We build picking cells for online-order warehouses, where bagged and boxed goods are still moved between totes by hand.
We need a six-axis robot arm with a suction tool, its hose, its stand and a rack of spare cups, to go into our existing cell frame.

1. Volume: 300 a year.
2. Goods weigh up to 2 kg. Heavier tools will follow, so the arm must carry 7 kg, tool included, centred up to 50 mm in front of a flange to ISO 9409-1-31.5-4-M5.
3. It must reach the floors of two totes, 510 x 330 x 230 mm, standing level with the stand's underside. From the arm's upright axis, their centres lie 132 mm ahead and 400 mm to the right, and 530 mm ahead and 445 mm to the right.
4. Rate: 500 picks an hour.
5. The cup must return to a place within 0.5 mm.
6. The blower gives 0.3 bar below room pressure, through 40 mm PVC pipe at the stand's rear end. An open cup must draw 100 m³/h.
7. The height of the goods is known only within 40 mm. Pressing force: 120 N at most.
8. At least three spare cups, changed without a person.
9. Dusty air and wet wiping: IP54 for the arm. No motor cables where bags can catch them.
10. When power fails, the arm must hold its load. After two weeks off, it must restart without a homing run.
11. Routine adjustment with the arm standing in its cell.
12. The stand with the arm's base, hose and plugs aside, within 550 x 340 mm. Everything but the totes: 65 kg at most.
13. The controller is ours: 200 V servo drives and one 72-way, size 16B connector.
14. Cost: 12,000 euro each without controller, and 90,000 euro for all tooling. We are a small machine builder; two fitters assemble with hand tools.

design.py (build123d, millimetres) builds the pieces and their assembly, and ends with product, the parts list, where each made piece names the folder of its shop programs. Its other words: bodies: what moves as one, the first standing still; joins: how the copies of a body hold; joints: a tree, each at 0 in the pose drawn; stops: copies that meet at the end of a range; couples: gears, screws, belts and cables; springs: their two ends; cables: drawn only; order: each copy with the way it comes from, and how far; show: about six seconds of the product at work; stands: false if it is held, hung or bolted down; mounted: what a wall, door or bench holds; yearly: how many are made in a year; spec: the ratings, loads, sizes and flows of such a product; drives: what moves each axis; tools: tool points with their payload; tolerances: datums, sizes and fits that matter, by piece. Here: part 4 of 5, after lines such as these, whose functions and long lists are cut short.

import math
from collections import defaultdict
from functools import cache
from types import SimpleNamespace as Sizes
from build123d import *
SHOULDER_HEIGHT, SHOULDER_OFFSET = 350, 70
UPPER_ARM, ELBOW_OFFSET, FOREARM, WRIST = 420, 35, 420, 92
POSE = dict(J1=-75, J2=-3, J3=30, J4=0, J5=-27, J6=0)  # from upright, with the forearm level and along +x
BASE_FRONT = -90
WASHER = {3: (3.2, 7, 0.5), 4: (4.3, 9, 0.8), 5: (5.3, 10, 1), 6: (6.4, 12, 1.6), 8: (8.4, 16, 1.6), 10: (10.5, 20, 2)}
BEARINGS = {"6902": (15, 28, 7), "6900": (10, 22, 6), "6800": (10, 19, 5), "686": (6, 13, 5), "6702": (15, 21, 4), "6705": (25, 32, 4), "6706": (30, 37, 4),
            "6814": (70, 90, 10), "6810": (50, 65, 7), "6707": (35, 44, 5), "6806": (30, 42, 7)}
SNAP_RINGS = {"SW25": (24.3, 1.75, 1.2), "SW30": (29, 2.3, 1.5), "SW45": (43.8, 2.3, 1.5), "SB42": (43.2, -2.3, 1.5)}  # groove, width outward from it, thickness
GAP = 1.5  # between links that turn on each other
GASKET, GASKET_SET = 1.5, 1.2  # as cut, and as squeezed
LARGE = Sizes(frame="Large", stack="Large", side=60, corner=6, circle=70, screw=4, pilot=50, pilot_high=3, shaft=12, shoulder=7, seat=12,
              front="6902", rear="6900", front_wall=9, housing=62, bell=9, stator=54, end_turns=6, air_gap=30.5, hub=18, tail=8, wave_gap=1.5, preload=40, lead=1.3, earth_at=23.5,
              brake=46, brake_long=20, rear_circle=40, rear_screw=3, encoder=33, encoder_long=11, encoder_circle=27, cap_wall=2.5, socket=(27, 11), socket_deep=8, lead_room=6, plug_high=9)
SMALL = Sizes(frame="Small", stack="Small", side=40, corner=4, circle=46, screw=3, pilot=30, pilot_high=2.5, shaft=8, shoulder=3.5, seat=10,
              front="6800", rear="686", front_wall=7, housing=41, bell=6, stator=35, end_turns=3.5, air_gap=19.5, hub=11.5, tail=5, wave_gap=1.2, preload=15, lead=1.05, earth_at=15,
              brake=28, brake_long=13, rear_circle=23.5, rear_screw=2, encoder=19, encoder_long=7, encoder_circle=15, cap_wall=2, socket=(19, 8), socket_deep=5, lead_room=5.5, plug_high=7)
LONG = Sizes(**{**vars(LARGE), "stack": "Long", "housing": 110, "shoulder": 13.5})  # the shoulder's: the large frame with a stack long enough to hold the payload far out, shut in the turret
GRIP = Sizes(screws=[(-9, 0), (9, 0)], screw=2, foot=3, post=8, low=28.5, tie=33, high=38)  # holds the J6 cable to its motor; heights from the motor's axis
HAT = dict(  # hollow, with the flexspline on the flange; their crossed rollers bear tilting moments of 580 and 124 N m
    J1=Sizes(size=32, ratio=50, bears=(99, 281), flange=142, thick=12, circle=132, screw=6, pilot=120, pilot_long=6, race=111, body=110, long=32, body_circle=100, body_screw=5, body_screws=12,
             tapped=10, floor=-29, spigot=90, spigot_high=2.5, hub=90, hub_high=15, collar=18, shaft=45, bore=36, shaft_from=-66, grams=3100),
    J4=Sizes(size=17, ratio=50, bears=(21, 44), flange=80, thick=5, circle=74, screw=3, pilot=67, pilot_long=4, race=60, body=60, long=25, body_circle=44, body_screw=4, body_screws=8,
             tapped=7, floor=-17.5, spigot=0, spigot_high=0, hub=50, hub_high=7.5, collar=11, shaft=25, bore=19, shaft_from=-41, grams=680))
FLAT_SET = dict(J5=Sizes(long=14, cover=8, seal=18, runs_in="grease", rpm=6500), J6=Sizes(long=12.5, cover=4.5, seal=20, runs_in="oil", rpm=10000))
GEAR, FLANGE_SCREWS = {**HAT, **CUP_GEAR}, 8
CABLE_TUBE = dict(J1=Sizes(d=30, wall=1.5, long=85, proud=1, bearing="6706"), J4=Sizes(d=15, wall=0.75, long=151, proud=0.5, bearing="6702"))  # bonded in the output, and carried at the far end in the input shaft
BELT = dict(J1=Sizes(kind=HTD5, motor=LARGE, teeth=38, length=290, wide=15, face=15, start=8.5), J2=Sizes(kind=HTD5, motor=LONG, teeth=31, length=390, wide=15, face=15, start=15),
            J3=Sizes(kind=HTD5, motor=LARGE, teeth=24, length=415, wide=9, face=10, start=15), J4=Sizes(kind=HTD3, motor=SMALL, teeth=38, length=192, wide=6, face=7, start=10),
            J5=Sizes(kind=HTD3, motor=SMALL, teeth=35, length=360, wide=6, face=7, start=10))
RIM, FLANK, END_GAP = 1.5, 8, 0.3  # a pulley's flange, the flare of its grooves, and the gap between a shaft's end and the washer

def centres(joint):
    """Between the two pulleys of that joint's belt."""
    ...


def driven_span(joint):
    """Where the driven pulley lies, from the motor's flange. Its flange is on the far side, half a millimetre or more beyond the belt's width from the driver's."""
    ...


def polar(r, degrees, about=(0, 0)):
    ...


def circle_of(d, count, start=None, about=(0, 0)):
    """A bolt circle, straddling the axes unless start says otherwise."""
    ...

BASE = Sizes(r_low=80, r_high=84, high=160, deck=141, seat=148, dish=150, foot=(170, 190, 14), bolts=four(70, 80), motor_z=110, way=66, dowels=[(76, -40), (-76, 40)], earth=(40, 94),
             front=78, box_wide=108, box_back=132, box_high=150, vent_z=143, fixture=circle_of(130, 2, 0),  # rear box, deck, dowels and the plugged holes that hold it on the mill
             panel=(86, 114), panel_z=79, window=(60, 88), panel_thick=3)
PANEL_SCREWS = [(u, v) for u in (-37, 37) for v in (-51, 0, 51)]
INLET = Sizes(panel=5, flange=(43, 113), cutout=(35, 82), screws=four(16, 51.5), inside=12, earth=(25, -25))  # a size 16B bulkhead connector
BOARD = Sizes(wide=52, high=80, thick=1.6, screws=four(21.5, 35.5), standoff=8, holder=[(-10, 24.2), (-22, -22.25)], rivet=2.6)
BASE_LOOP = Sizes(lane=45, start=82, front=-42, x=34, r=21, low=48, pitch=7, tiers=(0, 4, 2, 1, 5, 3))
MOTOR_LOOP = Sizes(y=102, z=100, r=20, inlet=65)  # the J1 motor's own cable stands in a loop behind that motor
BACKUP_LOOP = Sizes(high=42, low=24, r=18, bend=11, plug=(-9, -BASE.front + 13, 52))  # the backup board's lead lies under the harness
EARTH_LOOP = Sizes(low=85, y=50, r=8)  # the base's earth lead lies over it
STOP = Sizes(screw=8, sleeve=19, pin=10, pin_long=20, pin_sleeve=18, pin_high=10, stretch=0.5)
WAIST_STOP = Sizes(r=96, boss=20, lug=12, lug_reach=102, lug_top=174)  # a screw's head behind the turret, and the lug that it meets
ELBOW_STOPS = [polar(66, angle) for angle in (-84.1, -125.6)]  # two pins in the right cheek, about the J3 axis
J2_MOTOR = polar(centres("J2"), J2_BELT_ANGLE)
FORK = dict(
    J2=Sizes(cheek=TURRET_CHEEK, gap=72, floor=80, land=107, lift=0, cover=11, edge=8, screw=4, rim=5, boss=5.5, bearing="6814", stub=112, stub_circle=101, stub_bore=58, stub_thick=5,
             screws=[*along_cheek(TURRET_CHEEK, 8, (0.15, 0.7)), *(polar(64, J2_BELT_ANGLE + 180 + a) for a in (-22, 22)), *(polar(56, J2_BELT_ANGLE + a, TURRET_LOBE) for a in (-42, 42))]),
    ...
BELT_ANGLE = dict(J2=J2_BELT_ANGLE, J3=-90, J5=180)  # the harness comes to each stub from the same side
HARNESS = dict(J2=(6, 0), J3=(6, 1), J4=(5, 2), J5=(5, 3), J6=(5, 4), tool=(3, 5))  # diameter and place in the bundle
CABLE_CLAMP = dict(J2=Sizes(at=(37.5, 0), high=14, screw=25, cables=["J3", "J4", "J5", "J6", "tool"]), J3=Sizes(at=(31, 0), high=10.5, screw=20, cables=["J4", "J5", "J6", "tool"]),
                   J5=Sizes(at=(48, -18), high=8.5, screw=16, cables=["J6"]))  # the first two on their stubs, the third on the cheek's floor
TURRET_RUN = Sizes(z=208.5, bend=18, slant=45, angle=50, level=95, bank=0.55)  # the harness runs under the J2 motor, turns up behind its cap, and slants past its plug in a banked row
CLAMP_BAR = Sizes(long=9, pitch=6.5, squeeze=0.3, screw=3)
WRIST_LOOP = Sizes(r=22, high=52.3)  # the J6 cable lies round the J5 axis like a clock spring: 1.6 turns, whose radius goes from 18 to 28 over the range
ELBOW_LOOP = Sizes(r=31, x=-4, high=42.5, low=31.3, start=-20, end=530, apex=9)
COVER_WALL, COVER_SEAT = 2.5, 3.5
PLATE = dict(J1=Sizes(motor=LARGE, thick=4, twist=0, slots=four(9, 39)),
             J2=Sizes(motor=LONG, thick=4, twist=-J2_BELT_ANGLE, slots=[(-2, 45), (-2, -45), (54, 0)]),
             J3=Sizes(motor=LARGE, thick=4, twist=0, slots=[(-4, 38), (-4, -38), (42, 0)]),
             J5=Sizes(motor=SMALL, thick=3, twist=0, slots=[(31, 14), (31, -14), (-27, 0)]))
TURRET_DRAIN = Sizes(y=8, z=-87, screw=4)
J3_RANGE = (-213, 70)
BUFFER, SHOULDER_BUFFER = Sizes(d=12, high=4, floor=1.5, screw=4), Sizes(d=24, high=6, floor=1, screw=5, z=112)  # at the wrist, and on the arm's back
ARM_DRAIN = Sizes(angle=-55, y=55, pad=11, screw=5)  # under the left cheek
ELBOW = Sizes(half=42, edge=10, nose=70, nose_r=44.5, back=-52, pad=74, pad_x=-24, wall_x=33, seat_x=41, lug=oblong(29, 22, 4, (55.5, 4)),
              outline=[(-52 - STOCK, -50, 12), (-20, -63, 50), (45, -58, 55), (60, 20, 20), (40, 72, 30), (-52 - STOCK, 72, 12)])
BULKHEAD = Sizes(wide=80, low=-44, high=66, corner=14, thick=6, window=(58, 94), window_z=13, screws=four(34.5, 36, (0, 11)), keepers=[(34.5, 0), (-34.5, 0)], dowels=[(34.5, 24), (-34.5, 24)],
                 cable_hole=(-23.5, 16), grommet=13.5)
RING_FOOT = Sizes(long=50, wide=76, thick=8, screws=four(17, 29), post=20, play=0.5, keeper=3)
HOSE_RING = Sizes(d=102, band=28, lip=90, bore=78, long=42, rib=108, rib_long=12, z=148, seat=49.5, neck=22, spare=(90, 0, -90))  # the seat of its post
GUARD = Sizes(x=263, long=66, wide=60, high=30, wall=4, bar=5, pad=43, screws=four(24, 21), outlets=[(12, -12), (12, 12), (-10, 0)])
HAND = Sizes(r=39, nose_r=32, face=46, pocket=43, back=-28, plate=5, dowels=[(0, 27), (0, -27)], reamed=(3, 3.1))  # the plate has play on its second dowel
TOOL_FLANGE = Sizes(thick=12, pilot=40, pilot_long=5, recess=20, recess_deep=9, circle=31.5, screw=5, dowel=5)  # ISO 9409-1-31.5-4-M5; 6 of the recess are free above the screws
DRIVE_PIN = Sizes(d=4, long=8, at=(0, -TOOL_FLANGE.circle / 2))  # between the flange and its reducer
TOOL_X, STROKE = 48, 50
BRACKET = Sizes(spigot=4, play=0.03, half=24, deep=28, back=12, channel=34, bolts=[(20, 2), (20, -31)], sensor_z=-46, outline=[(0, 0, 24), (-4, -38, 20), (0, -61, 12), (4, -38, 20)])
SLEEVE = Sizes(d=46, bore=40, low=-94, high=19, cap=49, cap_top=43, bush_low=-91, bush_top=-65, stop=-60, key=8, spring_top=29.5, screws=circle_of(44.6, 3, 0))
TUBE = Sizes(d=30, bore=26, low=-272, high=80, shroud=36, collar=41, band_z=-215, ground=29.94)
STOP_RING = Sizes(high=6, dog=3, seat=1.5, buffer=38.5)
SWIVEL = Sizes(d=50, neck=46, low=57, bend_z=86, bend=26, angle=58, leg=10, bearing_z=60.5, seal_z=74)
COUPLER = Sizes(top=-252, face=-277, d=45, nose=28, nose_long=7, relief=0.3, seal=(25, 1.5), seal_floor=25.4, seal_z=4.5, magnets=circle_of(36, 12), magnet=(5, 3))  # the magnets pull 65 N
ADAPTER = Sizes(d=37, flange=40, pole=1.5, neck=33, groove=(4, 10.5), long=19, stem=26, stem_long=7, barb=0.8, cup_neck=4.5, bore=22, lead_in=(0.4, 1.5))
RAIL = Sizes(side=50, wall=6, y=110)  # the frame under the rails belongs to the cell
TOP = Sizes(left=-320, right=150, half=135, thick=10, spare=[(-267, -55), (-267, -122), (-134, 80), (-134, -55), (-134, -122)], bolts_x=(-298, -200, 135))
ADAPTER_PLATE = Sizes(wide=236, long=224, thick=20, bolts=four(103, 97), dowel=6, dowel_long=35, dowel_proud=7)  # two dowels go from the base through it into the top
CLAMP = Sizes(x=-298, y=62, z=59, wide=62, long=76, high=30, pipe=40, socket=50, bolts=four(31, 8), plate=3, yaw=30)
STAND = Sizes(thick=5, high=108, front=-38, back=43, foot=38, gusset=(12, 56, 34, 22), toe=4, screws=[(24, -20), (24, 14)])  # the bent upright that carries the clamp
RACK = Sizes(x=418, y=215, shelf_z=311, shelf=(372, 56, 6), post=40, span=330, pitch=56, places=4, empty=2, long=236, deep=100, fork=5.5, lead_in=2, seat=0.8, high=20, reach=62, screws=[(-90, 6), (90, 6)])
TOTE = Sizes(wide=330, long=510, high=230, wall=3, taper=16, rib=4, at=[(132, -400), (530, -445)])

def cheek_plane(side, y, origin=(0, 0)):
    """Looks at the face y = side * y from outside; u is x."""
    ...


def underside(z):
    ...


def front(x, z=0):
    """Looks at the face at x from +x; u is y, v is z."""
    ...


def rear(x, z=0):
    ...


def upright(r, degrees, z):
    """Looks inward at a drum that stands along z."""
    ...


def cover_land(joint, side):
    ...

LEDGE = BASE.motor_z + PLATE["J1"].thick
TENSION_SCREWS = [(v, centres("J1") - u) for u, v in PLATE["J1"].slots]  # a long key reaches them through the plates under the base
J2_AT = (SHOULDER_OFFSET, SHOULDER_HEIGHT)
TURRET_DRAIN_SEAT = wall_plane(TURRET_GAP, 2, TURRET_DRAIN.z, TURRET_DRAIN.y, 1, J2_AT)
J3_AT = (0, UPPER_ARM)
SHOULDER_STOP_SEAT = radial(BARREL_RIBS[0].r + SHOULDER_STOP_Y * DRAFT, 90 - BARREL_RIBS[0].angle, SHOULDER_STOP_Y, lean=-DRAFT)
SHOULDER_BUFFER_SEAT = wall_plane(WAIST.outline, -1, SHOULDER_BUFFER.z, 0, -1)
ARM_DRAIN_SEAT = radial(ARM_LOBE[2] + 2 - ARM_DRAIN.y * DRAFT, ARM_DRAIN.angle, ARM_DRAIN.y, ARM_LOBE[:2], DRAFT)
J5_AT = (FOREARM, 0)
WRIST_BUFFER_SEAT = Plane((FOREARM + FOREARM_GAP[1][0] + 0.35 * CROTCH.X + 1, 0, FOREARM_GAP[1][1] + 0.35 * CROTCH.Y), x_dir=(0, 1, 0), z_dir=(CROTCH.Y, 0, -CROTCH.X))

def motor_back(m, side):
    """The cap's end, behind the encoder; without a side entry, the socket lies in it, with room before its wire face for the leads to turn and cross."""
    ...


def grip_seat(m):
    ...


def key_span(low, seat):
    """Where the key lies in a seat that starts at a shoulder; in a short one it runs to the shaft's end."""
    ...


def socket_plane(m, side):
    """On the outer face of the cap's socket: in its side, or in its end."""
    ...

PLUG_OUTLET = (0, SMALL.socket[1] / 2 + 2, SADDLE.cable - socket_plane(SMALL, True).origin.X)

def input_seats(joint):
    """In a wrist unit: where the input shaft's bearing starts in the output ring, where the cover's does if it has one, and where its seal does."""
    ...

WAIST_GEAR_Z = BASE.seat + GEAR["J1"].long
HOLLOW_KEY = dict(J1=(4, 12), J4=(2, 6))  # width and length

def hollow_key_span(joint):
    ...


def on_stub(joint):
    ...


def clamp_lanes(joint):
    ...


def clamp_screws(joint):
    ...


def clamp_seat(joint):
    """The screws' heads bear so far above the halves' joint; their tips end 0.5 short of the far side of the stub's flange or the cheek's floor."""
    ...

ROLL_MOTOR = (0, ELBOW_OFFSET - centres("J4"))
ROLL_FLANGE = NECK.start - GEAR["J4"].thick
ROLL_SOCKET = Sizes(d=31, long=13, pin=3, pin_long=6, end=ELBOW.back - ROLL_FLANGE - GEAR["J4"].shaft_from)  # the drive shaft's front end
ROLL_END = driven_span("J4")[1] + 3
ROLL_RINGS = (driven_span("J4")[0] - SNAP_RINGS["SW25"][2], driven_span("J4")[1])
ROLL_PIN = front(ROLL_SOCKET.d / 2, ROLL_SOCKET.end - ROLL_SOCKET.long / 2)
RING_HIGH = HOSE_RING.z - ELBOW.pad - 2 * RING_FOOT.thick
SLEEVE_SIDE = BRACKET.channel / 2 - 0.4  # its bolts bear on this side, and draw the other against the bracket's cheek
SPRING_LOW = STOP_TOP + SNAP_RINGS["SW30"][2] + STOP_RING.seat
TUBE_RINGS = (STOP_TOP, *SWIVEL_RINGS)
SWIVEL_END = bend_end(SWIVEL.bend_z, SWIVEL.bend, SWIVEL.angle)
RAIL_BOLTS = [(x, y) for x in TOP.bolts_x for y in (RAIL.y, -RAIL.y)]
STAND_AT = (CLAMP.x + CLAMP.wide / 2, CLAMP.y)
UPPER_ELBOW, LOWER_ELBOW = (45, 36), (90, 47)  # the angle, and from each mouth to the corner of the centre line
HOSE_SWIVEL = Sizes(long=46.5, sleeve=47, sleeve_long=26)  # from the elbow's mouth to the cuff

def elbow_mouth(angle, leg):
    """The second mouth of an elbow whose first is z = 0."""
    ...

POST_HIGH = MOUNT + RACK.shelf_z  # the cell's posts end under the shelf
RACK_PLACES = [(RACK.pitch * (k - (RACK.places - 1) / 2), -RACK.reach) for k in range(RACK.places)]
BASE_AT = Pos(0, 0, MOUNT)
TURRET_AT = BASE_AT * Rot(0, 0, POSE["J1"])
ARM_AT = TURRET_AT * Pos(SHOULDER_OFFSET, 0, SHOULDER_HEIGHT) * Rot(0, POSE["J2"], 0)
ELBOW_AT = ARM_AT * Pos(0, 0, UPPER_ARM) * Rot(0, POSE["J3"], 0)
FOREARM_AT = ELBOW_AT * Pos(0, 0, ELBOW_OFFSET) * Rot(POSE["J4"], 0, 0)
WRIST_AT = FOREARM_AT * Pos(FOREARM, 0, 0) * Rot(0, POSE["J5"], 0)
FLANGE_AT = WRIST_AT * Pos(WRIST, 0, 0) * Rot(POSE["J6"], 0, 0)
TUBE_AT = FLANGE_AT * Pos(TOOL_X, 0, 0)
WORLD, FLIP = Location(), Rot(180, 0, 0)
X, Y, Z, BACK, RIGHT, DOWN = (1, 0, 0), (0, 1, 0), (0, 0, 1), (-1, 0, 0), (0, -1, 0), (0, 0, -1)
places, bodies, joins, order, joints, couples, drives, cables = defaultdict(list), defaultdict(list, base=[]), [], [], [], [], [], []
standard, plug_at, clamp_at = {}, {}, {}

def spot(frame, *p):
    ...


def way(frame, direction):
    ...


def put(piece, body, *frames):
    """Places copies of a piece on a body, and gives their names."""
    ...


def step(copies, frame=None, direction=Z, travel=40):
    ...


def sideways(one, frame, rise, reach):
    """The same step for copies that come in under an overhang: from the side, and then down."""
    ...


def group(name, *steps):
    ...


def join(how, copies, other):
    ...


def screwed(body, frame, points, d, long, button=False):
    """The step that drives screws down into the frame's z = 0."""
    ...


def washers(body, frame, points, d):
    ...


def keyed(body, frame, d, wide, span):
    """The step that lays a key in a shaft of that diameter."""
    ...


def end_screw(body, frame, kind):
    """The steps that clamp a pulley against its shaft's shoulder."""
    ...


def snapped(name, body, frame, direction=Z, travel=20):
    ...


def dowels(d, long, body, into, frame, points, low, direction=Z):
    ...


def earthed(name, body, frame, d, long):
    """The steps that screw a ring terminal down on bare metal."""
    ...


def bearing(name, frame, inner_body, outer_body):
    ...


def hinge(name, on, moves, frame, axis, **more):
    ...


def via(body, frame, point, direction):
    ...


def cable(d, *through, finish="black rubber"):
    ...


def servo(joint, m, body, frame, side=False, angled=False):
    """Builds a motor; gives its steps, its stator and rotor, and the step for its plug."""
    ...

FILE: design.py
def gear_unit(joint, flange_body, flange_at, face_body, face_at, wave_body, wave_at):
    """The flexspline is the output: on the flange of a hat, and on the face of a cup."""
    outer, inner = ("flexspline", "circular spline")[::1 if joint in HAT else -1]
    parts = {part: put(f"{joint} {part}", body, frame)[0] for part, body, frame in ((outer, flange_body, flange_at), ("oil seal", flange_body, flange_at), ("crossed rollers", flange_body, flange_at),
                                                                                    (inner, face_body, face_at), ("wave generator", wave_body, wave_at))}
    sense = 1 if joint in ("J1", "J6") else -1  # the input shaft's way against the joint's axis
    couples.append({"follows": wave_body, "drive": joint, "ratio": -GEAR[joint].ratio * sense, "between": [parts["wave generator"], parts["flexspline"]], "unit": True})
    if joint not in FLAT_SET:
        return list(parts.values())
    seats = input_seats(joint)
    return [*parts.values(), *put(f"{joint} input bearing", face_body, face_at * Pos(0, 0, seats.inner)), *put(f"{joint} input bearing", flange_body, *(flange_at * Pos(0, 0, z) for z in seats.outer)),
            *put(f"{joint} input seal", flange_body, flange_at * Pos(0, 0, seats.seal))]


MOTOR_PULLEY = dict(J1="Large motor pulley", J2="Large motor pulley", J3="J3 motor pulley", J4="Small motor pulley", J5="Small motor pulley")


def belt_stage(joint, body, motor, motor_at, drive_at, wave_at):
    """Gives the steps for the motor's pulley, for the reducer's, and for the belt."""
    b, g, wave, (low, high) = BELT[joint], GEAR[joint], f"{joint} wave", driven_span(joint)
    hinge(wave, body, wave, wave_at, Z)
    small = put(MOTOR_PULLEY[joint], motor.rotor, motor_at * Pos(0, 0, b.start))
    big = put("Wrist pulley" if joint == "J5" else f"{joint} pulley", wave, wave_at * Pos(0, 0, low + b.face) * FLIP)
    belt = put(f"{joint} belt", body, drive_at * Pos(0, 0, b.start))
    couples.append({"follows": motor.rotor, "drive": wave, "between": small + big, "belt": belt[0]})
    if joint == "J1":
        driven = [keyed(wave, wave_at, g.shaft, HOLLOW_KEY[joint][0], hollow_key_span(joint)), step(big, wave_at, DOWN, 25), snapped("SW45", wave, wave_at * Pos(0, 0, low - SNAP_RINGS["SW45"][2]), DOWN, 6)]
    elif joint == "J4":
        fore, aft = (snapped("SW25", wave, wave_at * Pos(0, 0, z), Z, ROLL_END + 1 - z) for z in ROLL_RINGS)
        driven = [fore, keyed(wave, wave_at, g.shaft, HOLLOW_KEY[joint][0], hollow_key_span(joint)), step(big, wave_at, Z, 16), aft]
    else:
        driven = [keyed(wave, wave_at, b.kind.shaft, b.kind.key, key_span(low, g.seat)), step(big, wave_at, Z, 16), *end_screw(wave, wave_at * Pos(0, 0, low + g.seat + END_GAP), b.kind)]
    return ([motor.key, step(small, motor_at, Z, 16), *end_screw(motor.rotor, motor_at * Pos(0, 0, b.motor.shoulder + b.motor.seat + END_GAP), b.kind)], driven, {"put": belt, "in_place": "threaded"})


def cable_tube(joint, body, gear_at, unit, shaft):
    """Gives the steps for the tube, and for the bearing and the grommet at its far end."""
    g, t = GEAR[joint], CABLE_TUBE[joint]
    mouth = gear_at * Pos(0, 0, g.collar)
    end = mouth * Pos(0, 0, -t.long)
    tube, rings = put(f"{joint} cable tube", body, mouth), bearing(t.bearing, end * Pos(0, 0, t.proud), body, f"{joint} wave")
    grommets = put("Waist grommet", body, mouth, end * FLIP) if joint == "J1" else put("Grommet", body, end * FLIP)
    seated = "glue" if joint == "J1" else "press"  # at J1 the bearing slides into the closed reducer's shaft, up to a shoulder, and retaining compound holds it
    for how, piece, other in (("glue", tube, unit), (seated, rings[1], shaft), ("press", grommets, tube)):
        join(how, piece, other)
    return [step(tube, gear_at, Z, t.long + 5), *(step([grommet], gear_at, Z, 8) for grommet in grommets[:-1])], [step(rings[0] + rings[1], gear_at, DOWN, 8), step(grommets[-1:], gear_at, DOWN, 8)]


def on_plate(joint, body, motor_at, plate_at):
    """Gives the steps that screw a motor to its plate, and the plate to its link."""
    p = PLATE[joint]
    d, face = p.motor.screw, Pos(0, 0, p.thick)
    return ([step(put(f"{joint} motor plate", body, plate_at), plate_at, Z, 26), screwed(body, motor_at * face, circle_of(p.motor.circle, 4), d, 12 if d == 4 else 8)],
            screwed(body, plate_at * face, p.slots, d, 12 if d == 4 else 8))


def drive(joint, motor, rated, peak, speed):
    drives.append({"joint": joint, "by": motor.by, "rated": rated, "peak": peak, "speed": speed, "brake": True})


def fork_joint(joint, outer, outer_at, inner, inner_at, lengths):
    """A reducer in the right cheek, a bearing on a stub in the left one. Gives the motor, the steps for both, and those for the belt drive and covers."""
    f, g, p, belt_angle, low = FORK[joint], GEAR[joint], PLATE[joint], BELT_ANGLE[joint], joint == "J5"
    seat, idle = outer_at * Location(cheek_plane(-1, f.floor)), outer_at * Location(cheek_plane(1, f.floor))
    lifted = seat * Pos(0, 0, f.lift)
    drive_at = lifted * Rot(0, 0, belt_angle + 180)
    plate_at = drive_at * Pos(-centres(joint), 0, 0)
    motor_at = plate_at * Rot(0, 0, p.twist)
    motor = servo(joint, p.motor, outer, motor_at)
    unit = gear_unit(joint, outer, seat, inner, inner_at * Location(cheek_plane(-1, f.floor)), f"{joint} wave", seat)
    small, big, belt = belt_stage(joint, outer, motor, motor_at, drive_at, lifted)
    plate, slot_screws = on_plate(joint, outer, motor_at, plate_at)
    rings = bearing(f.bearing, inner_at * Location(cheek_plane(1, f.gap - GAP - BEARINGS[f.bearing][2])), outer, inner)
    stub = put(f"{joint} stub", outer, idle)
    join("press", rings[1], [bodies[inner][0]])
    pivot = [step(group(f"{joint} reducer", step(unit), *big), seat, Z, 85), screwed(outer, seat * Pos(0, 0, g.thick), circle_of(g.circle, FLANGE_SCREWS), g.screw, lengths[0]),
             screwed(inner, inner_at * Location(cheek_plane(1, g.long + g.web - f.floor)), circle_of(g.body_circle, g.body_screws), g.body_screw, lengths[1], button=low),
             step(rings[0] + rings[1], idle, Z, 55), step(stub, idle, Z, 55), screwed(outer, idle * Pos(0, 0, f.stub_thick), circle_of(f.stub_circle, 4), g.screw, lengths[2], button=low)]
    c = CABLE_CLAMP[joint]
    clamp_at[joint] = bar = idle * Rot(0, 0, -belt_angle) * Pos(*c.at, f.stub_thick * on_stub(joint) + c.high)
    pivot += [*(step(put(f"{joint} cable clamp", outer, half), bar, Z, 30) for half in (bar * Rot(0, 180, 0), bar)),
              screwed(outer, bar * Pos(0, 0, clamp_seat(joint)), clamp_screws(joint), CLAMP_BAR.screw, c.screw)]
    motor_steps = [step(group(f"{joint} servo", *motor.steps, *plate, *small), seat, Z, 205), slot_screws, belt, motor.plug]
    covers = []
    for side, flip in ((-1, WORLD), (1, Rot(0, 0, belt_angle) * FLIP * Rot(0, 0, -belt_angle))):  # one cover serves both cheeks
        land = outer_at * Location(cheek_plane(-1, 0)) * flip * Pos(0, 0, cover_land(joint, side))
        covers += [step(put(f"{joint} cover gasket", outer, land), land, Z, 20), step(put(f"{joint} cover", outer, land * Pos(0, 0, GASKET_SET)), land, Z, 20),
                   screwed(outer, land * Pos(0, 0, GASKET_SET + COVER_SEAT), f.screws, f.screw, 12 if f.screw == 4 else 10)]
    return Sizes(motor=motor, pivot=pivot, drive=motor_steps, covers=covers)


base, turret, upper_arm = put("Base", "base", BASE_AT), put("Turret", "turret", TURRET_AT), put("Upper arm", "upper arm", ARM_AT)
elbow, forearm, wrist = put("Elbow housing", "elbow", ELBOW_AT), put("Forearm", "forearm", FOREARM_AT), put("Wrist body", "wrist", WRIST_AT)
J1_TURNED = POSE["J1"] - BASE_FRONT
# The ranges are the bare arm's. With hose ring, hose and sensor lead fitted, the controller keeps J3 above -130 degrees, J4 and J6 within half a turn,
# and the tool off the floor, the totes and the arm
hinge("J1", "base", "turret", TURRET_AT, Z, range=[-170 - J1_TURNED, 170 - J1_TURNED], after={"J3": -15})  # the cup is lifted over the rack first
hinge("J2", "turret", "upper arm", ARM_AT, Y, range=[-100 - POSE["J2"], 145 - POSE["J2"]])
hinge("J3", "upper arm", "elbow", ELBOW_AT, Y, range=[end - POSE["J3"] for end in J3_RANGE])
hinge("J4", "elbow", "forearm", FOREARM_AT, X, range=[-190, 190])
hinge("J5", "forearm", "wrist", WRIST_AT, Y, range=[-125 - POSE["J5"], 125 - POSE["J5"]], after={"J6": 90})  # beyond -97 and 103 degrees the tool lies across the forearm
hinge("J6", "wrist", "tool", FLANGE_AT, X, range=[-360, 360])


def waist():
    g, gear_at = GEAR["J1"], TURRET_AT * Pos(0, 0, WAIST_GEAR_Z)
    drive_at = BASE_AT * Pos(0, 0, BASE.motor_z) * Rot(0, 0, -90)
    plate_at = drive_at * Pos(-centres("J1"), 0, 0)
    motor_at = plate_at * Rot(0, 0, 180)
    motor = servo("J1", LARGE, "base", motor_at, side=True)
    unit = gear_unit("J1", "turret", gear_at, "base", BASE_AT * Pos(0, 0, WAIST_GEAR_Z), "J1 wave", drive_at * Pos(0, 0, WAIST_GEAR_Z - BASE.motor_z))
    small, big, belt = belt_stage("J1", "base", motor, motor_at, drive_at, drive_at)
    plate = [step(put("J1 motor plate", "base", plate_at), plate_at, Z, 26), screwed("base", motor_at * Pos(0, 0, PLATE["J1"].thick), circle_of(LARGE.circle, 4), 4, 12, button=True)]
    tube, tube_end = cable_tube("J1", "turret", gear_at, unit, unit[-1:])
    head = group("turret", step(turret), screwed("turret", TURRET_AT * Location(TURRET_DRAIN_SEAT), [(0, 0)], TURRET_DRAIN.screw, 6, button=True),
                 step(group("J1 reducer", step(unit), *tube, *tube_end, *big), BASE_AT, DOWN, 45), screwed("turret", gear_at * FLIP, circle_of(g.circle, FLANGE_SCREWS), g.screw, 20))
    plugs = put("Blanking plug", "base", *(BASE_AT * Pos(*p, BASE.dish) for p in BASE.fixture))
    join("press", plugs, base)
    drive("J1", motor, 80, 200, 370)
    plug_way = [way(BASE_AT, move) for move in ((0, LARGE.socket_deep, 0), (0, 0, BASE.window[1] / 2), (0, BASE.box_back / 2, 0))]
    # The belt hangs on the reducer's pulley first; the motor rises into its loop, and is drawn back in its slots. Its plug comes in by the rear window
    return [step(base), step(plugs, BASE_AT, Z, 10), *earthed("Earth lug", "base", BASE_AT * Pos(*BASE.earth, LEDGE) * Rot(0, 180, 0), 4, 8), step(head, BASE_AT, Z, 55),
            screwed("base", BASE_AT * Location(underside(BASE.deck)), circle_of(g.body_circle, g.body_screws), g.body_screw, 16), belt,
            step(group("J1 servo", *motor.steps, *plate, *small), BASE_AT, DOWN, 140), screwed("base", plate_at * FLIP, PLATE["J1"].slots, 4, 12), {"put": motor.plug["put"], "path": plug_way},
            *stop_screw("base", BASE_AT * Pos(0, WAIST_STOP.r, BASE.high))]


def stop_screw(body, seat):
    """A screw whose head wears a urethane sleeve."""
    screw, sleeve = screwed(body, seat, [(0, 0)], STOP.screw, 12), put("Stop sleeve", body, seat)
    join("press", sleeve, screw["put"])
    return [screw, step(sleeve, seat, Z, 10)]


def arm_with_stops():
    cheek = ARM_AT * Location(cheek_plane(-1, FORK["J3"].gap, J3_AT))
    pins = dowels(STOP.pin, STOP.pin_long, "upper arm", upper_arm, cheek, ELBOW_STOPS, -STOP.pin_high)
    sleeves = put("Elbow stop sleeve", "upper arm", *(cheek * Pos(*p, -STOP.pin_high) for p in ELBOW_STOPS))
    for sleeve, pin in zip(sleeves, pins["put"]):
        join("press", [sleeve], [pin])
    return group("upper arm", step(upper_arm), pins, step(sleeves, cheek, DOWN, 12), *stop_screw("upper arm", ARM_AT * Location(SHOULDER_STOP_SEAT)),
                 *buffer("Shoulder buffer", SHOULDER_BUFFER, "upper arm", ARM_AT * Location(SHOULDER_BUFFER_SEAT)),
                 screwed("upper arm", ARM_AT * Location(ARM_DRAIN_SEAT), [(0, 0)], ARM_DRAIN.screw, 8, button=True))


def base_panels():
    fore, aft = (BASE_AT * Location(cheek_plane(side, y, (0, BASE.panel_z))) for side, y in ((-1, BASE.front), (1, BASE.box_back)))
    outside, behind = Pos(0, 0, GASKET_SET + BASE.panel_thick), Pos(0, 0, GASKET_SET + INLET.panel)
    panel = put("Battery panel", "base", fore * Pos(0, 0, GASKET_SET))
    posts = put("Standoff", "base", *(fore * outside * Pos(*p) * FLIP for p in BOARD.screws))
    join("press", posts, panel)
    board_at = fore * outside * Rot(0, 180, 0) * Pos(0, 0, BOARD.standoff)
    battery = group("battery panel", step(panel), step(posts, fore, Z, 10), step(put("Encoder backup board", "base", board_at), board_at, Z, 10),
                    screwed("base", board_at * Pos(0, 0, BOARD.thick), BOARD.screws, 3, 6))
    inside = aft * Pos(0, 0, GASKET_SET) * FLIP
    inlet = group("connector panel", step(put("Connector panel", "base", aft * Pos(0, 0, GASKET_SET))), step(put("Harness receptacle", "base", aft * behind), aft, Z, 16),
                  screwed("base", aft * behind * Pos(0, 0, 3), INLET.screws, 4, 8), *earthed("Earth lug", "base", inside * Pos(INLET.earth[0], -INLET.earth[1]), 4, 6))
    steps = []
    for land, unit, face, long in ((fore, battery, outside, 10), (aft, inlet, behind, 12)):
        steps += [step(put("Panel gasket", "base", land), land, Z, 10), step(unit, land, Z, 40), screwed("base", land * face, PANEL_SCREWS, 4, long, button=True)]
    port = BASE_AT * Location(rear(-BASE.r_high - 5, BASE.vent_z))
    return [*steps, step(put("Purge fitting", "base", port), port, Z, 10)]


def roll():
    g, back = GEAR["J4"], ELBOW_AT * Location(rear(ELBOW.back))
    axis_at = back * Pos(0, ELBOW_OFFSET, 0)
    drive_at = axis_at * Rot(0, 0, 90)
    motor_at = drive_at * Pos(-centres("J4"), 0, 0) * Rot(0, 0, 90)  # its socket looks at the J3 stub
    motor = servo("J4", SMALL, "elbow", motor_at, side=True, angled=True)
    fixed = ELBOW_AT * Location(front(ROLL_FLANGE, ELBOW_OFFSET))
    turning = FOREARM_AT * Location(front(ROLL_FLANGE))
    unit = gear_unit("J4", "forearm", turning, "elbow", fixed, "J4 wave", fixed * Rot(0, 0, 180))
    small, big, belt = belt_stage("J4", "elbow", motor, motor_at, drive_at, axis_at)
    shaft = put("Roll drive shaft", "J4 wave", axis_at)
    tube, tube_end = cable_tube("J4", "forearm", turning, unit, shaft)
    bulkhead, rings = put("Bulkhead", "elbow", back), bearing("6705", axis_at, "J4 wave", "elbow")
    grommet = put("Grommet", "elbow", back * Pos(*BULKHEAD.cable_hole, BULKHEAD.thick))
    join("press", grommet, bulkhead)
    join("press", rings[0], shaft)
    grip_at = motor_at * Location(grip_seat(SMALL))
    grip, tie = put("J4 cable grip", "elbow", grip_at), put("J4 cable tie", "elbow", grip_at)
    join("tie", tie, grip)
    pin_at = axis_at * Location(ROLL_PIN)
    pin = put("Dowel 3x6", "J4 wave", pin_at * Pos(0, 0, -ROLL_SOCKET.pin_long))
    join("press", pin, shaft)
    pinned = group("roll drive shaft", step(shaft), step(pin, pin_at, Z, ROLL_SOCKET.pin_long), step(rings[0] + rings[1], back, Z, ROLL_END + 2))
    reducer = group("J4 reducer", step(unit), *tube, step(pinned, back, Z, 120), *tube_end)
    plate = group("bulkhead", *motor.steps, step(bulkhead, back, Z, 20), screwed("elbow", motor_at * Pos(0, 0, BULKHEAD.thick), circle_of(SMALL.circle, 4), 3, 12), *small,
                  step(grommet, back, Z, 10), step(grip, grip_at, Z, 10), screwed("elbow", grip_at * Pos(0, 0, GRIP.foot), GRIP.screws, GRIP.screw, 6))
    land = back * Pos(0, 0, BULKHEAD.thick)
    drive("J4", motor, 16.6, 34, 550)
    return ([step(reducer, turning, DOWN, 20), screwed("forearm", turning * FLIP, circle_of(g.circle, FLANGE_SCREWS), g.screw, 10)],
            [screwed("elbow", ELBOW_AT * Location(rear(ELBOW.wall_x, ELBOW_OFFSET)), circle_of(g.body_circle, g.body_screws), g.body_screw, 14),
             dowels(4, 12, "elbow", elbow, back, BULKHEAD.dowels, -6.5), step(plate, back, Z, 90), screwed("elbow", land * Pos(0, 0, -2.5), BULKHEAD.keepers, 4, 10, button=True),
             {"put": motor.plug["put"], "path": [way(ELBOW_AT, move) for move in ((0, 6, 0), (0, 0, -ROLL_MOTOR[1]), (0, 75, 0))]}, {"put": tie, "in_place": "tied"}, *big, belt,
             step(put("Elbow gasket", "elbow", land), land, Z, 20), step(put("Elbow cap", "elbow", land * Pos(0, 0, GASKET_SET)), land, Z, 25),
             screwed("elbow", land * Pos(0, 0, GASKET_SET + COVER_SEAT), BULKHEAD.screws, 4, 16)])


def hand():
    g, t = GEAR["J6"], TOOL_FLANGE
    motor_at = WRIST_AT * Location(front(HAND.face))
    motor = servo("J6", SMALL, "wrist", motor_at, side=True)
    seat = Pos(0, 0, HAND.plate + g.thick) * FLIP
    face, grip_at = FLANGE_AT * Location(front(0)), motor_at * Location(grip_seat(SMALL))
    unit = gear_unit("J6", "wrist", motor_at * seat, "tool", face * Pos(0, 0, HAND.face - WRIST) * seat, motor.rotor, motor_at * seat)
    pack = group("J6 servo", *motor.steps, step(put("Wrist plate", "wrist", motor_at), motor_at, Z, 20),
                 screwed("wrist", motor_at * Pos(0, 0, HAND.plate - 2), circle_of(SMALL.circle, 4), 3, 8, button=True), motor.key)
    flange, pin = put("Tool flange", "tool", face), put("Drive pin", "tool", face * Pos(*DRIVE_PIN.at, -t.thick - DRIVE_PIN.long / 2))
    grip, tie = put("J6 cable grip", "wrist", grip_at), put("Cable tie", "wrist", grip_at * Pos(0, 0, GRIP.tie - SMALL.side / 2))
    join("press", pin, flange)
    join("tie", tie, grip)
    drive("J6", motor, 9.4, 18, 1000)
    return [dowels(3, 8, "wrist", wrist, motor_at, HAND.dowels, -4), step(pack, motor_at, Z, 80), motor.plug, step(grip, grip_at, Z, 30),
            screwed("wrist", grip_at * Pos(0, 0, GRIP.foot), GRIP.screws, GRIP.screw, 6), {"put": tie, "in_place": "tied"},
            step(unit, motor_at, Z, 20), screwed("wrist", motor_at * seat * FLIP, circle_of(g.circle, FLANGE_SCREWS), g.screw, 30),
            step(group("tool flange", step(flange), step(pin, face, DOWN, 6)), face, Z, 10), screwed("tool", face * Pos(0, 0, -t.recess_deep), circle_of(g.body_circle, g.body_screws), g.body_screw, 8)]


GUARD_AT = FOREARM_AT * Pos(GUARD.x, 0, GUARD.pad)
FOOT_AT = ELBOW_AT * Pos(ELBOW.pad_x, 0, ELBOW.pad)
RING_AT = FOOT_AT * Pos(0, 0, 2 * RING_FOOT.thick)


def outlets():
    sockets = put("Tool outlet", "forearm", *(GUARD_AT * Pos(*p) for p in GUARD.outlets))
    plug = put("Sensor plug", "forearm", GUARD_AT * Pos(*GUARD.outlets[-1], 15))
    join("press", plug, sockets[-1:])
    return [step(sockets, GUARD_AT, Z, 10), step(put("Outlet guard", "forearm", GUARD_AT), GUARD_AT, Z, 20),
            screwed("forearm", GUARD_AT * Pos(0, 0, GUARD.wall), GUARD.screws, 3, 8, button=True), step(plug, GUARD_AT, Z, 30)]


def buffer(name, b, body, seat):
    return [step(put(name, body, seat), seat, Z, 8), screwed(body, seat * Pos(0, 0, b.floor), [(0, 0)], b.screw, 6, button=True)]


def hose_ring():
    post = RING_AT * Location(underside(-RING_FOOT.thick - RING_FOOT.play))
    ring_at = RING_AT * Pos(0, 0, RING_HIGH) * Rot(0, -90, 0)
    ring_piece, pivot = put("Hose ring", "hose ring", ring_at), put("Ring post", "hose ring", RING_AT)
    hinge("ring swivel", "elbow", "hose ring", RING_AT, Z, holds_by="load")
    plate = group("ring plate", step(put("Ring bearing plate", "elbow", FOOT_AT * Pos(0, 0, RING_FOOT.thick))), washers("elbow", RING_AT, RING_FOOT.screws, 5),
                  screwed("elbow", RING_AT * Pos(0, 0, WASHER[5][2]), RING_FOOT.screws, 5, 25, button=True))  # these go in on the elbow, with the ring swung aside; listed with the plate
    spares = [screwed("hose ring", ring_at * Location(upright(HOSE_RING.rib / 2, angle, 0)), [(0, 0)], 5, 6, button=True) for angle in HOSE_RING.spare]
    guide = group("hose ring", step(ring_piece), *spares, step(pivot, post, Z, 12), step(plate, post, Z, 12),
                  step(put("Ring keeper", "hose ring", post), post, Z, 5), screwed("hose ring", post * Pos(0, 0, RING_FOOT.keeper), [(0, 0)], 5, 30, button=True))
    return [step(put("Ring foot", "elbow", FOOT_AT), FOOT_AT, Z, 10), step(guide, FOOT_AT, Z, 20)]

def cup(body, frame, size):
    adapter, pole = put("Cup adapter", body, frame), put("Pole ring", body, frame * Pos(0, 0, -ADAPTER.pole))
    screen = put("Cup screen", body, frame * Pos(0, 0, -ADAPTER.long - ADAPTER.stem_long - 0.5))
    rubber = [put(f"{size} {part}", body, frame * Pos(0, 0, -ADAPTER.long))[0] for part in ("bellows", "lip")]
    for how, piece in (("glue", pole), ("glue", screen), ("snap", rubber[:1])):
        join(how, piece, adapter)
    return group(f"cup {len(places['Cup adapter'])}", step(adapter), step(pole, frame, Z, 5), step(screen, frame, DOWN, 5), step(rubber, frame, DOWN, 10)), adapter, pole


def hose_end(body, frame, spigot):
    cuff, band = put("Hose cuff", body, frame), put("Hose band", body, frame * Pos(0, 0, 2))
    join("press", cuff, spigot)  # it is pushed on, and the band squeezes it there
    join("clamp", band, cuff)
    return [step(cuff, frame, Z, 30), step(band, frame, Z, 30)]


TOOL_HOSE_AT = TUBE_AT * Location(SWIVEL_END) * Pos(0, 0, SWIVEL.leg)


def tool():
    s, face, side = SLEEVE, FLANGE_AT * Location(front(0)), FLANGE_AT * Location(cheek_plane(-1, SLEEVE_SIDE))
    bracket, pin = put("Tool bracket", "tool", face), put("Dowel", "tool", face * Pos(0, TOOL_FLANGE.circle / 2, -6))
    sleeve, cap, upper, lower = (put(name, "tool", TUBE_AT) for name in ("Guide sleeve", "Sleeve cap", "Upper bush", "Lower bush"))
    tube, plunger, stop, coupler = (put(name, "tube", TUBE_AT) for name in ("Suction tube", "Plunger", "Stop ring", "Cup coupler"))
    band, spring = put("Tube band", "tube", TUBE_AT * Pos(0, 0, TUBE.band_z)), put("Return spring", "tool", TUBE_AT * Pos(0, 0, SPRING_LOW))
    cushion, seat = put("Slide buffer", "tube", TUBE_AT), put("Spring seat", "tube", TUBE_AT * Pos(0, 0, SPRING_LOW - STOP_RING.seat))
    flag = put("Magnet", "tube", TUBE_AT * Location(front(-s.bore / 2 - 3, BRACKET.sensor_z)))
    magnets = put("Magnet", "tube", *(TUBE_AT * Pos(*p, COUPLER.face) for p in COUPLER.magnets))
    nose_seal = put("Coupler O-ring", "tube", TUBE_AT * Pos(0, 0, COUPLER.face - COUPLER.seal_z))
    rings = bearing("6806", TUBE_AT * Pos(0, 0, SWIVEL.bearing_z), "tube", "swivel")
    bend_piece, seal = put("Tool elbow", "swivel", TUBE_AT), put("Swivel O-ring", "swivel", TUBE_AT * Pos(0, 0, SWIVEL.seal_z))
    fitted, _, pole = cup("tube", TUBE_AT * Pos(0, 0, COUPLER.face), "Cup")
    for how, piece, other in (("press", pin, bracket), ("glue", upper, cap), ("glue", lower, sleeve), ("glue", plunger + coupler + band, tube), ("glue", flag, stop),
                              ("press", cushion, plunger), ("glue", magnets, coupler), ("magnet", pole, magnets)):
        join(how, piece, other)
    joints.append({"name": "tool slide", "type": "slide", "on": "tool", "moves": "tube", "at": spot(TUBE_AT, 0, 0, s.stop), "axis": way(TUBE_AT, Z), "range": [0, STROKE]})
    hinge("hose swivel", "tube", "swivel", TUBE_AT * Pos(0, 0, SWIVEL.bearing_z), Z, holds_by="load")
    up, down = (lambda part, travel: step(part, TUBE_AT, Z, travel)), (lambda part, travel: step(part, TUBE_AT, DOWN, travel))
    ram = group("suction tube", step(tube), down(plunger, 230), down(band, 70), down(coupler, 25), down(magnets, 12), down(nose_seal, 8))
    on_stop, under, over = (snapped("SW30", "tube", TUBE_AT * Pos(0, 0, z), Z, TUBE.high + 1 - z) for z in TUBE_RINGS)
    keeper = put("Snap ring SB42", "swivel", TUBE_AT * Pos(0, 0, SWIVEL.bearing_z - SNAP_RINGS["SB42"][2]))
    # Four snap rings and three screws open the slide again, for its spring and bushes
    gripper = group("gripper", step(sleeve), up(lower, 115), down(ram, 180), up(cushion, 150), up(group("stop ring", step(stop), step(flag, TUBE_AT, BACK, 5)), 145),
                    on_stop, up(seat, 135), up(spring, 135),
                    up(group("sleeve cap", step(cap), down(upper, 30)), 70), up(put("Tapping screw", "tool", *(TUBE_AT * Pos(*p, s.high + 3) for p in s.screws)), 25), under, up(rings[0] + rings[1], 26), over,
                    up(group("tool elbow", step(bend_piece), down(seal, 20), *hose_end("swivel", TOOL_HOSE_AT, bend_piece)), 26), {"put": keeper, "in_place": "opened"}, down(fitted, 10))
    mount = group("tool bracket", step(bracket), step(pin, face, DOWN, 14), step(put("Slide sensor", "tool", face * Pos(0, BRACKET.sensor_z, 0)), face, DOWN, 25),
                  step(put("Sensor nut", "tool", face * Pos(0, BRACKET.sensor_z, -4)), face, DOWN, 14))
    return [step(mount, face, Z, 10), screwed("tool", face * Pos(0, 0, BRACKET.back - 5.5), circle_of(TOOL_FLANGE.circle, 4), 5, 16), step(gripper, face, Z, 25),
            washers("tool", side, BRACKET.bolts, 5), screwed("tool", side * Pos(0, 0, WASHER[5][2]), BRACKET.bolts, 5, 40)]


TOP_AT = Pos(0, 0, RAIL.side + TOP.thick)
CLAMP_AT = BASE_AT * Pos(CLAMP.x, CLAMP.y, CLAMP.z)
RISER_AT = CLAMP_AT * Pos(0, 0, CLAMP.high / 2) * Rot(0, 0, 180 + CLAMP.yaw)
RISER_END = RISER_AT * Location(elbow_mouth(*UPPER_ELBOW))
FIXED_HOSE_AT = RISER_END * Pos(0, 0, HOSE_SWIVEL.long) * Rot(0, 0, 90)


def pedestal():
    a, adapter = ADAPTER_PLATE, put("Adapter plate", "base", TOP_AT)
    plugs = put("Blanking plug", "base", *(TOP_AT * Pos(*p) * FLIP for p in TENSION_SCREWS))
    join("press", plugs, adapter)
    return [step(put("Pedestal rail", "base", *(Pos(0, y, RAIL.side / 2) for y in (RAIL.y, -RAIL.y)))), step(put("Pedestal top", "base", Pos(0, 0, RAIL.side)), WORLD),
            screwed("base", TOP_AT, RAIL_BOLTS, 6, 16, button=True), step(adapter, WORLD), dowels(a.dowel, a.dowel_long, "base", adapter, BASE_AT, BASE.dowels, a.dowel_proud - a.dowel_long),
            step(plugs, WORLD, DOWN, 20), washers("base", BASE_AT, a.bolts, 8), screwed("base", BASE_AT * Pos(0, 0, WASHER[8][2]), a.bolts, 8, 30, button=True)]


def hose_clamp():
    stand_at, c = TOP_AT * Pos(*STAND_AT), CLAMP
    halves, pipe = put("Clamp half", "base", CLAMP_AT * FLIP, CLAMP_AT * Rot(0, 0, 180) * FLIP), put("Riser pipe", "base", CLAMP_AT)
    upper = put("Pipe elbow 45", "base", RISER_AT)
    lower = put("Pipe elbow 90", "base", CLAMP_AT * Rot(0, 0, -90) * FLIP)
    swivel = put("Hose swivel", "base", RISER_END)
    join("glue", upper + lower, pipe)
    join("glue", swivel, upper)
    riser = group("riser", step(pipe), step(upper, WORLD, Z, 30), step(lower, WORLD, DOWN, 30), step(swivel, RISER_END, Z, 30), *hose_end("base", FIXED_HOSE_AT, swivel))
    left, right = (CLAMP_AT * Location(face) for face in (rear(-c.wide / 2), front(c.wide / 2 + STAND.thick)))
    return [step(put("Clamp stand", "base", stand_at), WORLD), screwed("base", stand_at * Pos(0, 0, STAND.thick), STAND.screws, 6, 12, button=True),
            step(halves[:1], WORLD, BACK), step(riser, WORLD, BACK, 30), step(halves[1:], WORLD, BACK), step(put("Clamp plate", "base", left), left),
            washers("base", left * Pos(0, 0, c.plate), c.bolts, 6), screwed("base", left * Pos(0, 0, c.plate + WASHER[6][2]), c.bolts, 6, 80),
            washers("base", right, c.bolts, 6), step(put("Nut M6", "base", *(right * Pos(*p, WASHER[6][2]) for p in c.bolts)), right, Z, 16)]


def rack():
    floor = Pos(RACK.x, RACK.y, 0)
    shelf_at = floor * Pos(0, 0, POST_HIGH)
    rack_at = shelf_at * Pos(0, 0, RACK.shelf[2])
    ends = [(side * RACK.span / 2, 0) for side in (1, -1)]
    steps = [step(put("Cell post", "base", *(floor * Pos(*p) for p in ends)), WORLD), step(put("Rack panel", "base", floor * Location(Plane.XZ)), WORLD, Z, 400),
             step(put("Rack shelf", "base", shelf_at), WORLD), screwed("base", rack_at, ends, 8, 20, button=True), step(put("Cup rack", "base", rack_at), WORLD),
             screwed("base", rack_at * Pos(0, 0, RACK.high - 6), RACK.screws, 5, 20)]
    for k, p in enumerate(RACK_PLACES):
        if k != RACK.empty:
            spare, adapter, _ = cup("base", rack_at * Pos(*p, RACK.fork - RACK.seat + ADAPTER.groove[0]), "Spare cup")
            join("rests", adapter, ["Cup rack-1"])
            steps.append({"put": spare, "path": [[0, 0, RACK.seat + 0.2], [0, -45, 0]]})
    return steps


shoulder = fork_joint("J2", "turret", TURRET_AT * Pos(SHOULDER_OFFSET, 0, SHOULDER_HEIGHT), "upper arm", ARM_AT, (16, 20, 12))
elbow_joint = fork_joint("J3", "upper arm", ARM_AT * Pos(0, 0, UPPER_ARM), "elbow", ELBOW_AT, (16, 14, 12))
pitch = fork_joint("J5", "forearm", FOREARM_AT * Pos(FOREARM, 0, 0), "wrist", WRIST_AT, (30, 8, 8))
# Motors give 1.91 N m (J2), 1.27 (J1, J3) or 0.32, and three times that at peak; overall ratios 79, 103, 80, 76, 70 and 50, at 75 to 80 % efficiency.
# The controller keeps each peak to the figure below, which is under its reducer's repeated peak.
drive("J2", shoulder.motor, 150, 300, 310)
drive("J3", elbow_joint.motor, 60, 130, 410)
drive("J5", pitch.motor, 16.6, 34, 545)
roll_gear, roll_drive = roll()
wrist_unit = group("wrist unit", step(forearm), *buffer("Stop buffer", BUFFER, "forearm", FOREARM_AT * Location(WRIST_BUFFER_SEAT)), *roll_gear, step(wrist, FOREARM_AT, X, 85), *pitch.pivot, *pitch.drive, *hand(), *outlets(), *pitch.covers)
arm = group("arm", *waist(), step(arm_with_stops(), ARM_AT, Z, 150), *shoulder.pivot, *shoulder.drive, step(elbow, ARM_AT, Z, 130), *elbow_joint.pivot, *elbow_joint.drive,
            step(wrist_unit, FOREARM_AT, X, 150), *roll_drive, *shoulder.covers, *elbow_joint.covers, *base_panels())
foot_at = BASE_AT * Pos(0, 0, BASE.foot[2])
last_steps = [*pedestal(), step(arm, WORLD), *sideways(washers("base", foot_at, BASE.bolts, 10), BASE_AT, 10, 120),
              *sideways(screwed("base", foot_at * Pos(0, 0, WASHER[10][2]), BASE.bolts, 10, 35, button=True), BASE_AT, 42, 120),
              *hose_ring(), *tool(), *hose_clamp(), *rack(),
              *(step(put(name, "base", Pos(*p)), WORLD, RIGHT, 100) for name, p in zip(("Grey tote", "Black tote"), TOTE.at))]
order += last_steps

# ================================================================ Harness
# Supply, from the controller's cabinet through the receptacle in the base (72 contacts, 250 V 10 A); the cabinet holds the fuses:
#   motor phases   0 to 200 V from six servo drives: J1 and J3 2.8 A, J2 4.2 A (each 8.5 peak) on 0.5 mm2; J4 to J6 1.6 A (3.8 peak) on 0.25 mm2
#   brakes         24 V, 0.4 A (J1 to J3) or 0.2 A each, from the controller's brake relay
#   encoders       5 V, 0.1 A each, and an RS-485 pair to their drive; 3.6 V, 0.2 mA in all, from the backup board's cell
#   tool           24 V, 0.5 A to the three outlets on the forearm; the slide sensor's output goes to a controller input
#   earth          from the receptacle to lugs on the connector panel and in the base; a core in each motor cable goes to a lug on that motor's end bell,
#                  and by the motor's bare seat to the link that carries it
# Each motor has one hybrid cable of eleven cores for its phases, earth, brake and encoder. The cables are threaded with their crimped contacts bare,
# and these are then clicked into the plugs. The cell's stop buttons and door switches open two
# channels in the controller, which takes the drives' torque off and drops the brakes; the blower runs on. Blower, filter and release valve
# stand beside the cell, at the open end of the riser's lower elbow.
INLET_Y = BASE.box_back + GASKET_SET + INLET.panel - INLET.inside


def clamped(joint, body, name):
    return (via(body, clamp_at[joint], (x, clamp_lanes(joint)[name], 0), BACK) for x in (CLAMP_BAR.long / 2 + 2, -CLAMP_BAR.long / 2 - 1))


def wrist_loop():
    """From its clamp the J6 cable winds round the J5 axis, rising by its thickness in a turn, and then dives to the grip on its motor."""
    w, grip = WRIST_LOOP, HAND.face + socket_plane(SMALL, True).origin.Z
    level, bend = FORK["J5"].floor + CABLE_CLAMP["J5"].high, 3 * HARNESS["J6"][0]
    rise = (w.high - level) / 480
    for angle in (-90, 0, 90, 200):
        x, z = polar(w.r, angle, J5_AT)
        yield via("forearm", FOREARM_AT, (x, level + rise * (angle + 90), z), (-math.sin(math.radians(angle)), math.degrees(rise) / w.r, math.cos(math.radians(angle))))
    span = math.hypot(bend, w.high - GRIP.high)
    angle = 180 - math.degrees(math.acos(bend / span))
    (x, z), (u, v) = polar(bend, angle, (grip + span, 0)), polar(1, angle + 90)
    yield from (via("wrist", WRIST_AT, (grip + span + bend, w.high, 0), Z), via("wrist", WRIST_AT, (x, w.high, z), (u, 0, v)), via("wrist", WRIST_AT, (grip, GRIP.high, 0), RIGHT))


def elbow_loop():
    """From its clamp the J4 cable turns back through the stub, winds down round the J3 axis, and lies across its saddle into the plug."""
    e, lane, level = ELBOW_LOOP, -clamp_lanes("J3")["J4"], FORK["J3"].floor + FORK["J3"].stub_thick + CABLE_CLAMP["J3"].high
    bend, fall = (level - e.high) / 2, (e.low - e.high) / (e.end - e.start)
    for y, z, direction in ((level, e.apex - bend, Z), (level - bend, e.apex, RIGHT), (e.high, e.apex - bend, DOWN)):
        yield via("upper arm", ARM_AT, (lane, y, UPPER_ARM + z), direction)
    for k in range(7):
        angle = e.start + (e.end - e.start) * k / 6
        (x, z), (u, v) = polar(e.r, angle, (e.x, 0)), polar(1, angle + 90)
        yield via("upper arm" if k < 3 else "elbow", ELBOW_AT, (x, e.high + fall * (angle - e.start), z), (u, math.degrees(fall) / e.r, v))
    yield from (via("elbow", plug_at["J4"], (0, v, PLUG_OUTLET[2]), RIGHT) for v in (PLUG_OUTLET[1] + 3 * HARNESS["J4"][0], PLUG_OUTLET[1]))


def behind_shoulder_motor(name, lane):
    """The J2 cable turns back into its plug; the others pass through that loop on their way up to the stub."""
    t = TURRET_RUN
    if name == "J2":
        plug = Vector(J2_AT[0] + J2_MOTOR[0], LARGE.plug_high - motor_back(LONG, False) - FORK["J2"].floor, J2_AT[1] + J2_MOTOR[1])
        start = Vector(lane, plug.Y, t.z)
        apex = (start + plug) / 2 + Vector(0, (plug - start).length / 2)
        return via("turret", TURRET_AT, start, Y), via("turret", TURRET_AT, apex, plug - start), via("turret", TURRET_AT, plug, RIGHT)
    (u, v), level = polar(1, t.angle), t.level - t.bank * lane
    return via("turret", TURRET_AT, (lane, level - t.bend, t.z), Y), *(via("turret", TURRET_AT, (lane + run * u, level, t.z + run * v), (u, 0, v)) for run in (t.bend, t.slant))


def in_base(*points):
    return (via("base", BASE_AT, point, direction) for point, direction in points)


def base_loop(tier):
    """From the receptacle past the J1 motor, across the base's front, and back toward the axis."""
    b = BASE_LOOP
    side, z = (1, -1)[tier % 2], b.low + b.pitch * tier
    return in_base(((side * 12, INLET_Y, z), (side, -1.5, 0)), *(((side * b.lane, y, z), RIGHT) for y in (b.start, 0)),
                   ((-side * b.x, b.front, z), (-side, 0, 0)), ((-side * (b.x + b.r), b.front + b.r, z), Y), ((-side * b.x, b.front + 2 * b.r, z), (side, 0, 0)))


def motor_loop():
    """From the receptacle up behind the J1 motor, over, and down into its plug."""
    m = MOTOR_LOOP
    return (*in_base(((0, INLET_Y, m.inlet), (1, -3, 0)), ((m.r, m.y, m.z), Z), ((0, m.y, m.z + m.r), BACK), ((-m.r, m.y, m.z), DOWN)),
            via("base", plug_at["J1"], (0, LARGE.socket[1] / 2 - 0.8, LARGE.plug_high / 2), RIGHT))


def backup_loop():
    """From the receptacle down the left lane, across the base and back, and up into the board's socket."""
    b, lane, (x, y, z) = BACKUP_LOOP, BASE_LOOP.lane, BACKUP_LOOP.plug
    return in_base(((-12, INLET_Y, b.high + 2), (-1, -1.5, 0)), ((-lane, BASE_LOOP.start, b.high), RIGHT), ((-lane, 2 * b.r, b.low), RIGHT),
                   ((lane - b.r, 0, b.low), X), ((lane, -b.r, b.low), RIGHT), ((lane - b.r, -2 * b.r, b.low), BACK), ((x, y + b.bend, z - b.bend), Z), (b.plug, RIGHT))


def earth_loop():
    """From the receptacle down the right lane, back under the ledge, and up into the base's lug."""
    e, (x, y) = EARTH_LOOP, BASE.earth
    return in_base(((12, INLET_Y, e.low), (1, -1.5, 0)), ((x, BASE_LOOP.start, e.low), RIGHT), ((x, e.y, e.low), RIGHT), ((x, e.y - e.r, e.low + e.r), Z), ((x, e.y, e.low + 2 * e.r), Y),
                   ((x, y, e.low + 2 * e.r), Y), ((x, y + e.r, e.low + 3 * e.r), Z))


def harness(name):
    """The way from the receptacle as far as that cable goes."""
    d, k = HARNESS[name]
    u, v = polar(6.5, -60 - 60 * k)
    flat = (15.5, -14, -8, -2.5, 3, 8.5)[k]
    yield from (*base_loop(BASE_LOOP.tiers[k]), via("turret", TURRET_AT, (u, v, 112), Z), via("turret", TURRET_AT, (u, v, 190), Z), via("turret", TURRET_AT, (u + flat / 6, v + 19, TURRET_RUN.z), (flat / 100, 1, 0)))
    yield from (via("turret", TURRET_AT, (flat, 54, TURRET_RUN.z), Y), *behind_shoulder_motor(name, flat))
    if name == "J2":
        return
    yield from (*clamped("J2", "turret", name),
                via("turret", TURRET_AT, (SHOULDER_OFFSET + u, 78, SHOULDER_HEIGHT + v), RIGHT), via("upper arm", ARM_AT, (u, 48, v + 4), RIGHT), via("upper arm", ARM_AT, (flat, 16, 60), Z))
    if name == "J3":
        yield from (via("upper arm", ARM_AT, (-23, 13, 205), Z), via("upper arm", ARM_AT, (-23, 38, 240), (0, 1, 0.45)), via("upper arm", ARM_AT, (-13, 78.5, 258), (0.65, 0.1, 0.76)),
                    via("upper arm", plug_at[name], (0, 0, LARGE.plug_high), DOWN))
        return
    lane = flat + 19
    yield from (via("upper arm", ARM_AT, (lane, 16, 205), Z), via("upper arm", ARM_AT, (lane, 38, 236.5 + lane / 8), (0, 1, 0.45)), via("upper arm", ARM_AT, (lane, 78, 290), Z),
                *clamped("J3", "upper arm", name))
    if name == "J4":
        yield from elbow_loop()
        return
    yield via("upper arm", ARM_AT, (u, 62, UPPER_ARM + v), RIGHT)
    u, v = dict(J5=(2.55, -1.1), J6=(-2.55, -1.1), tool=(0, 2.4))[name]
    hole_y, hole_z, end = -BULKHEAD.cable_hole[0], BULKHEAD.cable_hole[1], ELBOW.back - ROLL_END
    yield from (via("elbow", ELBOW_AT, (-34, hole_y + u, hole_z + v), BACK), via("elbow", ELBOW_AT, (end - 2, hole_y + u, hole_z + v), BACK),
                via("elbow", ELBOW_AT, (end - 17, hole_y / 2 + u, (hole_z + ELBOW_OFFSET) / 2 + v), (0, -hole_y, ELBOW_OFFSET - hole_z)), via("elbow", ELBOW_AT, (end - 2, u, ELBOW_OFFSET + v), X),
                via("forearm", FOREARM_AT, (85, u, v), X), via("forearm", FOREARM_AT, (205, u, v), X))
    if name == "J5":
        yield from (via("forearm", FOREARM_AT, (232, 8, v), (1, 0.25, 0)), via("forearm", plug_at[name], (-6 * d, 0, SMALL.plug_high), Z), via("forearm", plug_at[name], (-3 * d, 0, SMALL.plug_high + 3 * d), X),
                    via("forearm", plug_at[name], (0, 0, SMALL.plug_high), DOWN))
    elif name == "J6":
        yield from (via("forearm", FOREARM_AT, (263, 32, -18), (1, 0.8, -0.1)), via("forearm", FOREARM_AT, (310, 44, -18), X), *clamped("J5", "forearm", name), *wrist_loop(),
                    via("wrist", plug_at[name], (0, 0, SMALL.plug_high), DOWN))
    else:
        yield via("forearm", GUARD_AT, (*GUARD.outlets[-1], -8), Z)


for name, (d, _) in HARNESS.items():
    cable(d, *harness(name), finish="orange rubber" if name != "tool" else "grey rubber")
cable(HARNESS["J2"][0], *motor_loop(), finish="orange rubber")
cable(3, *backup_loop(), finish="grey rubber")
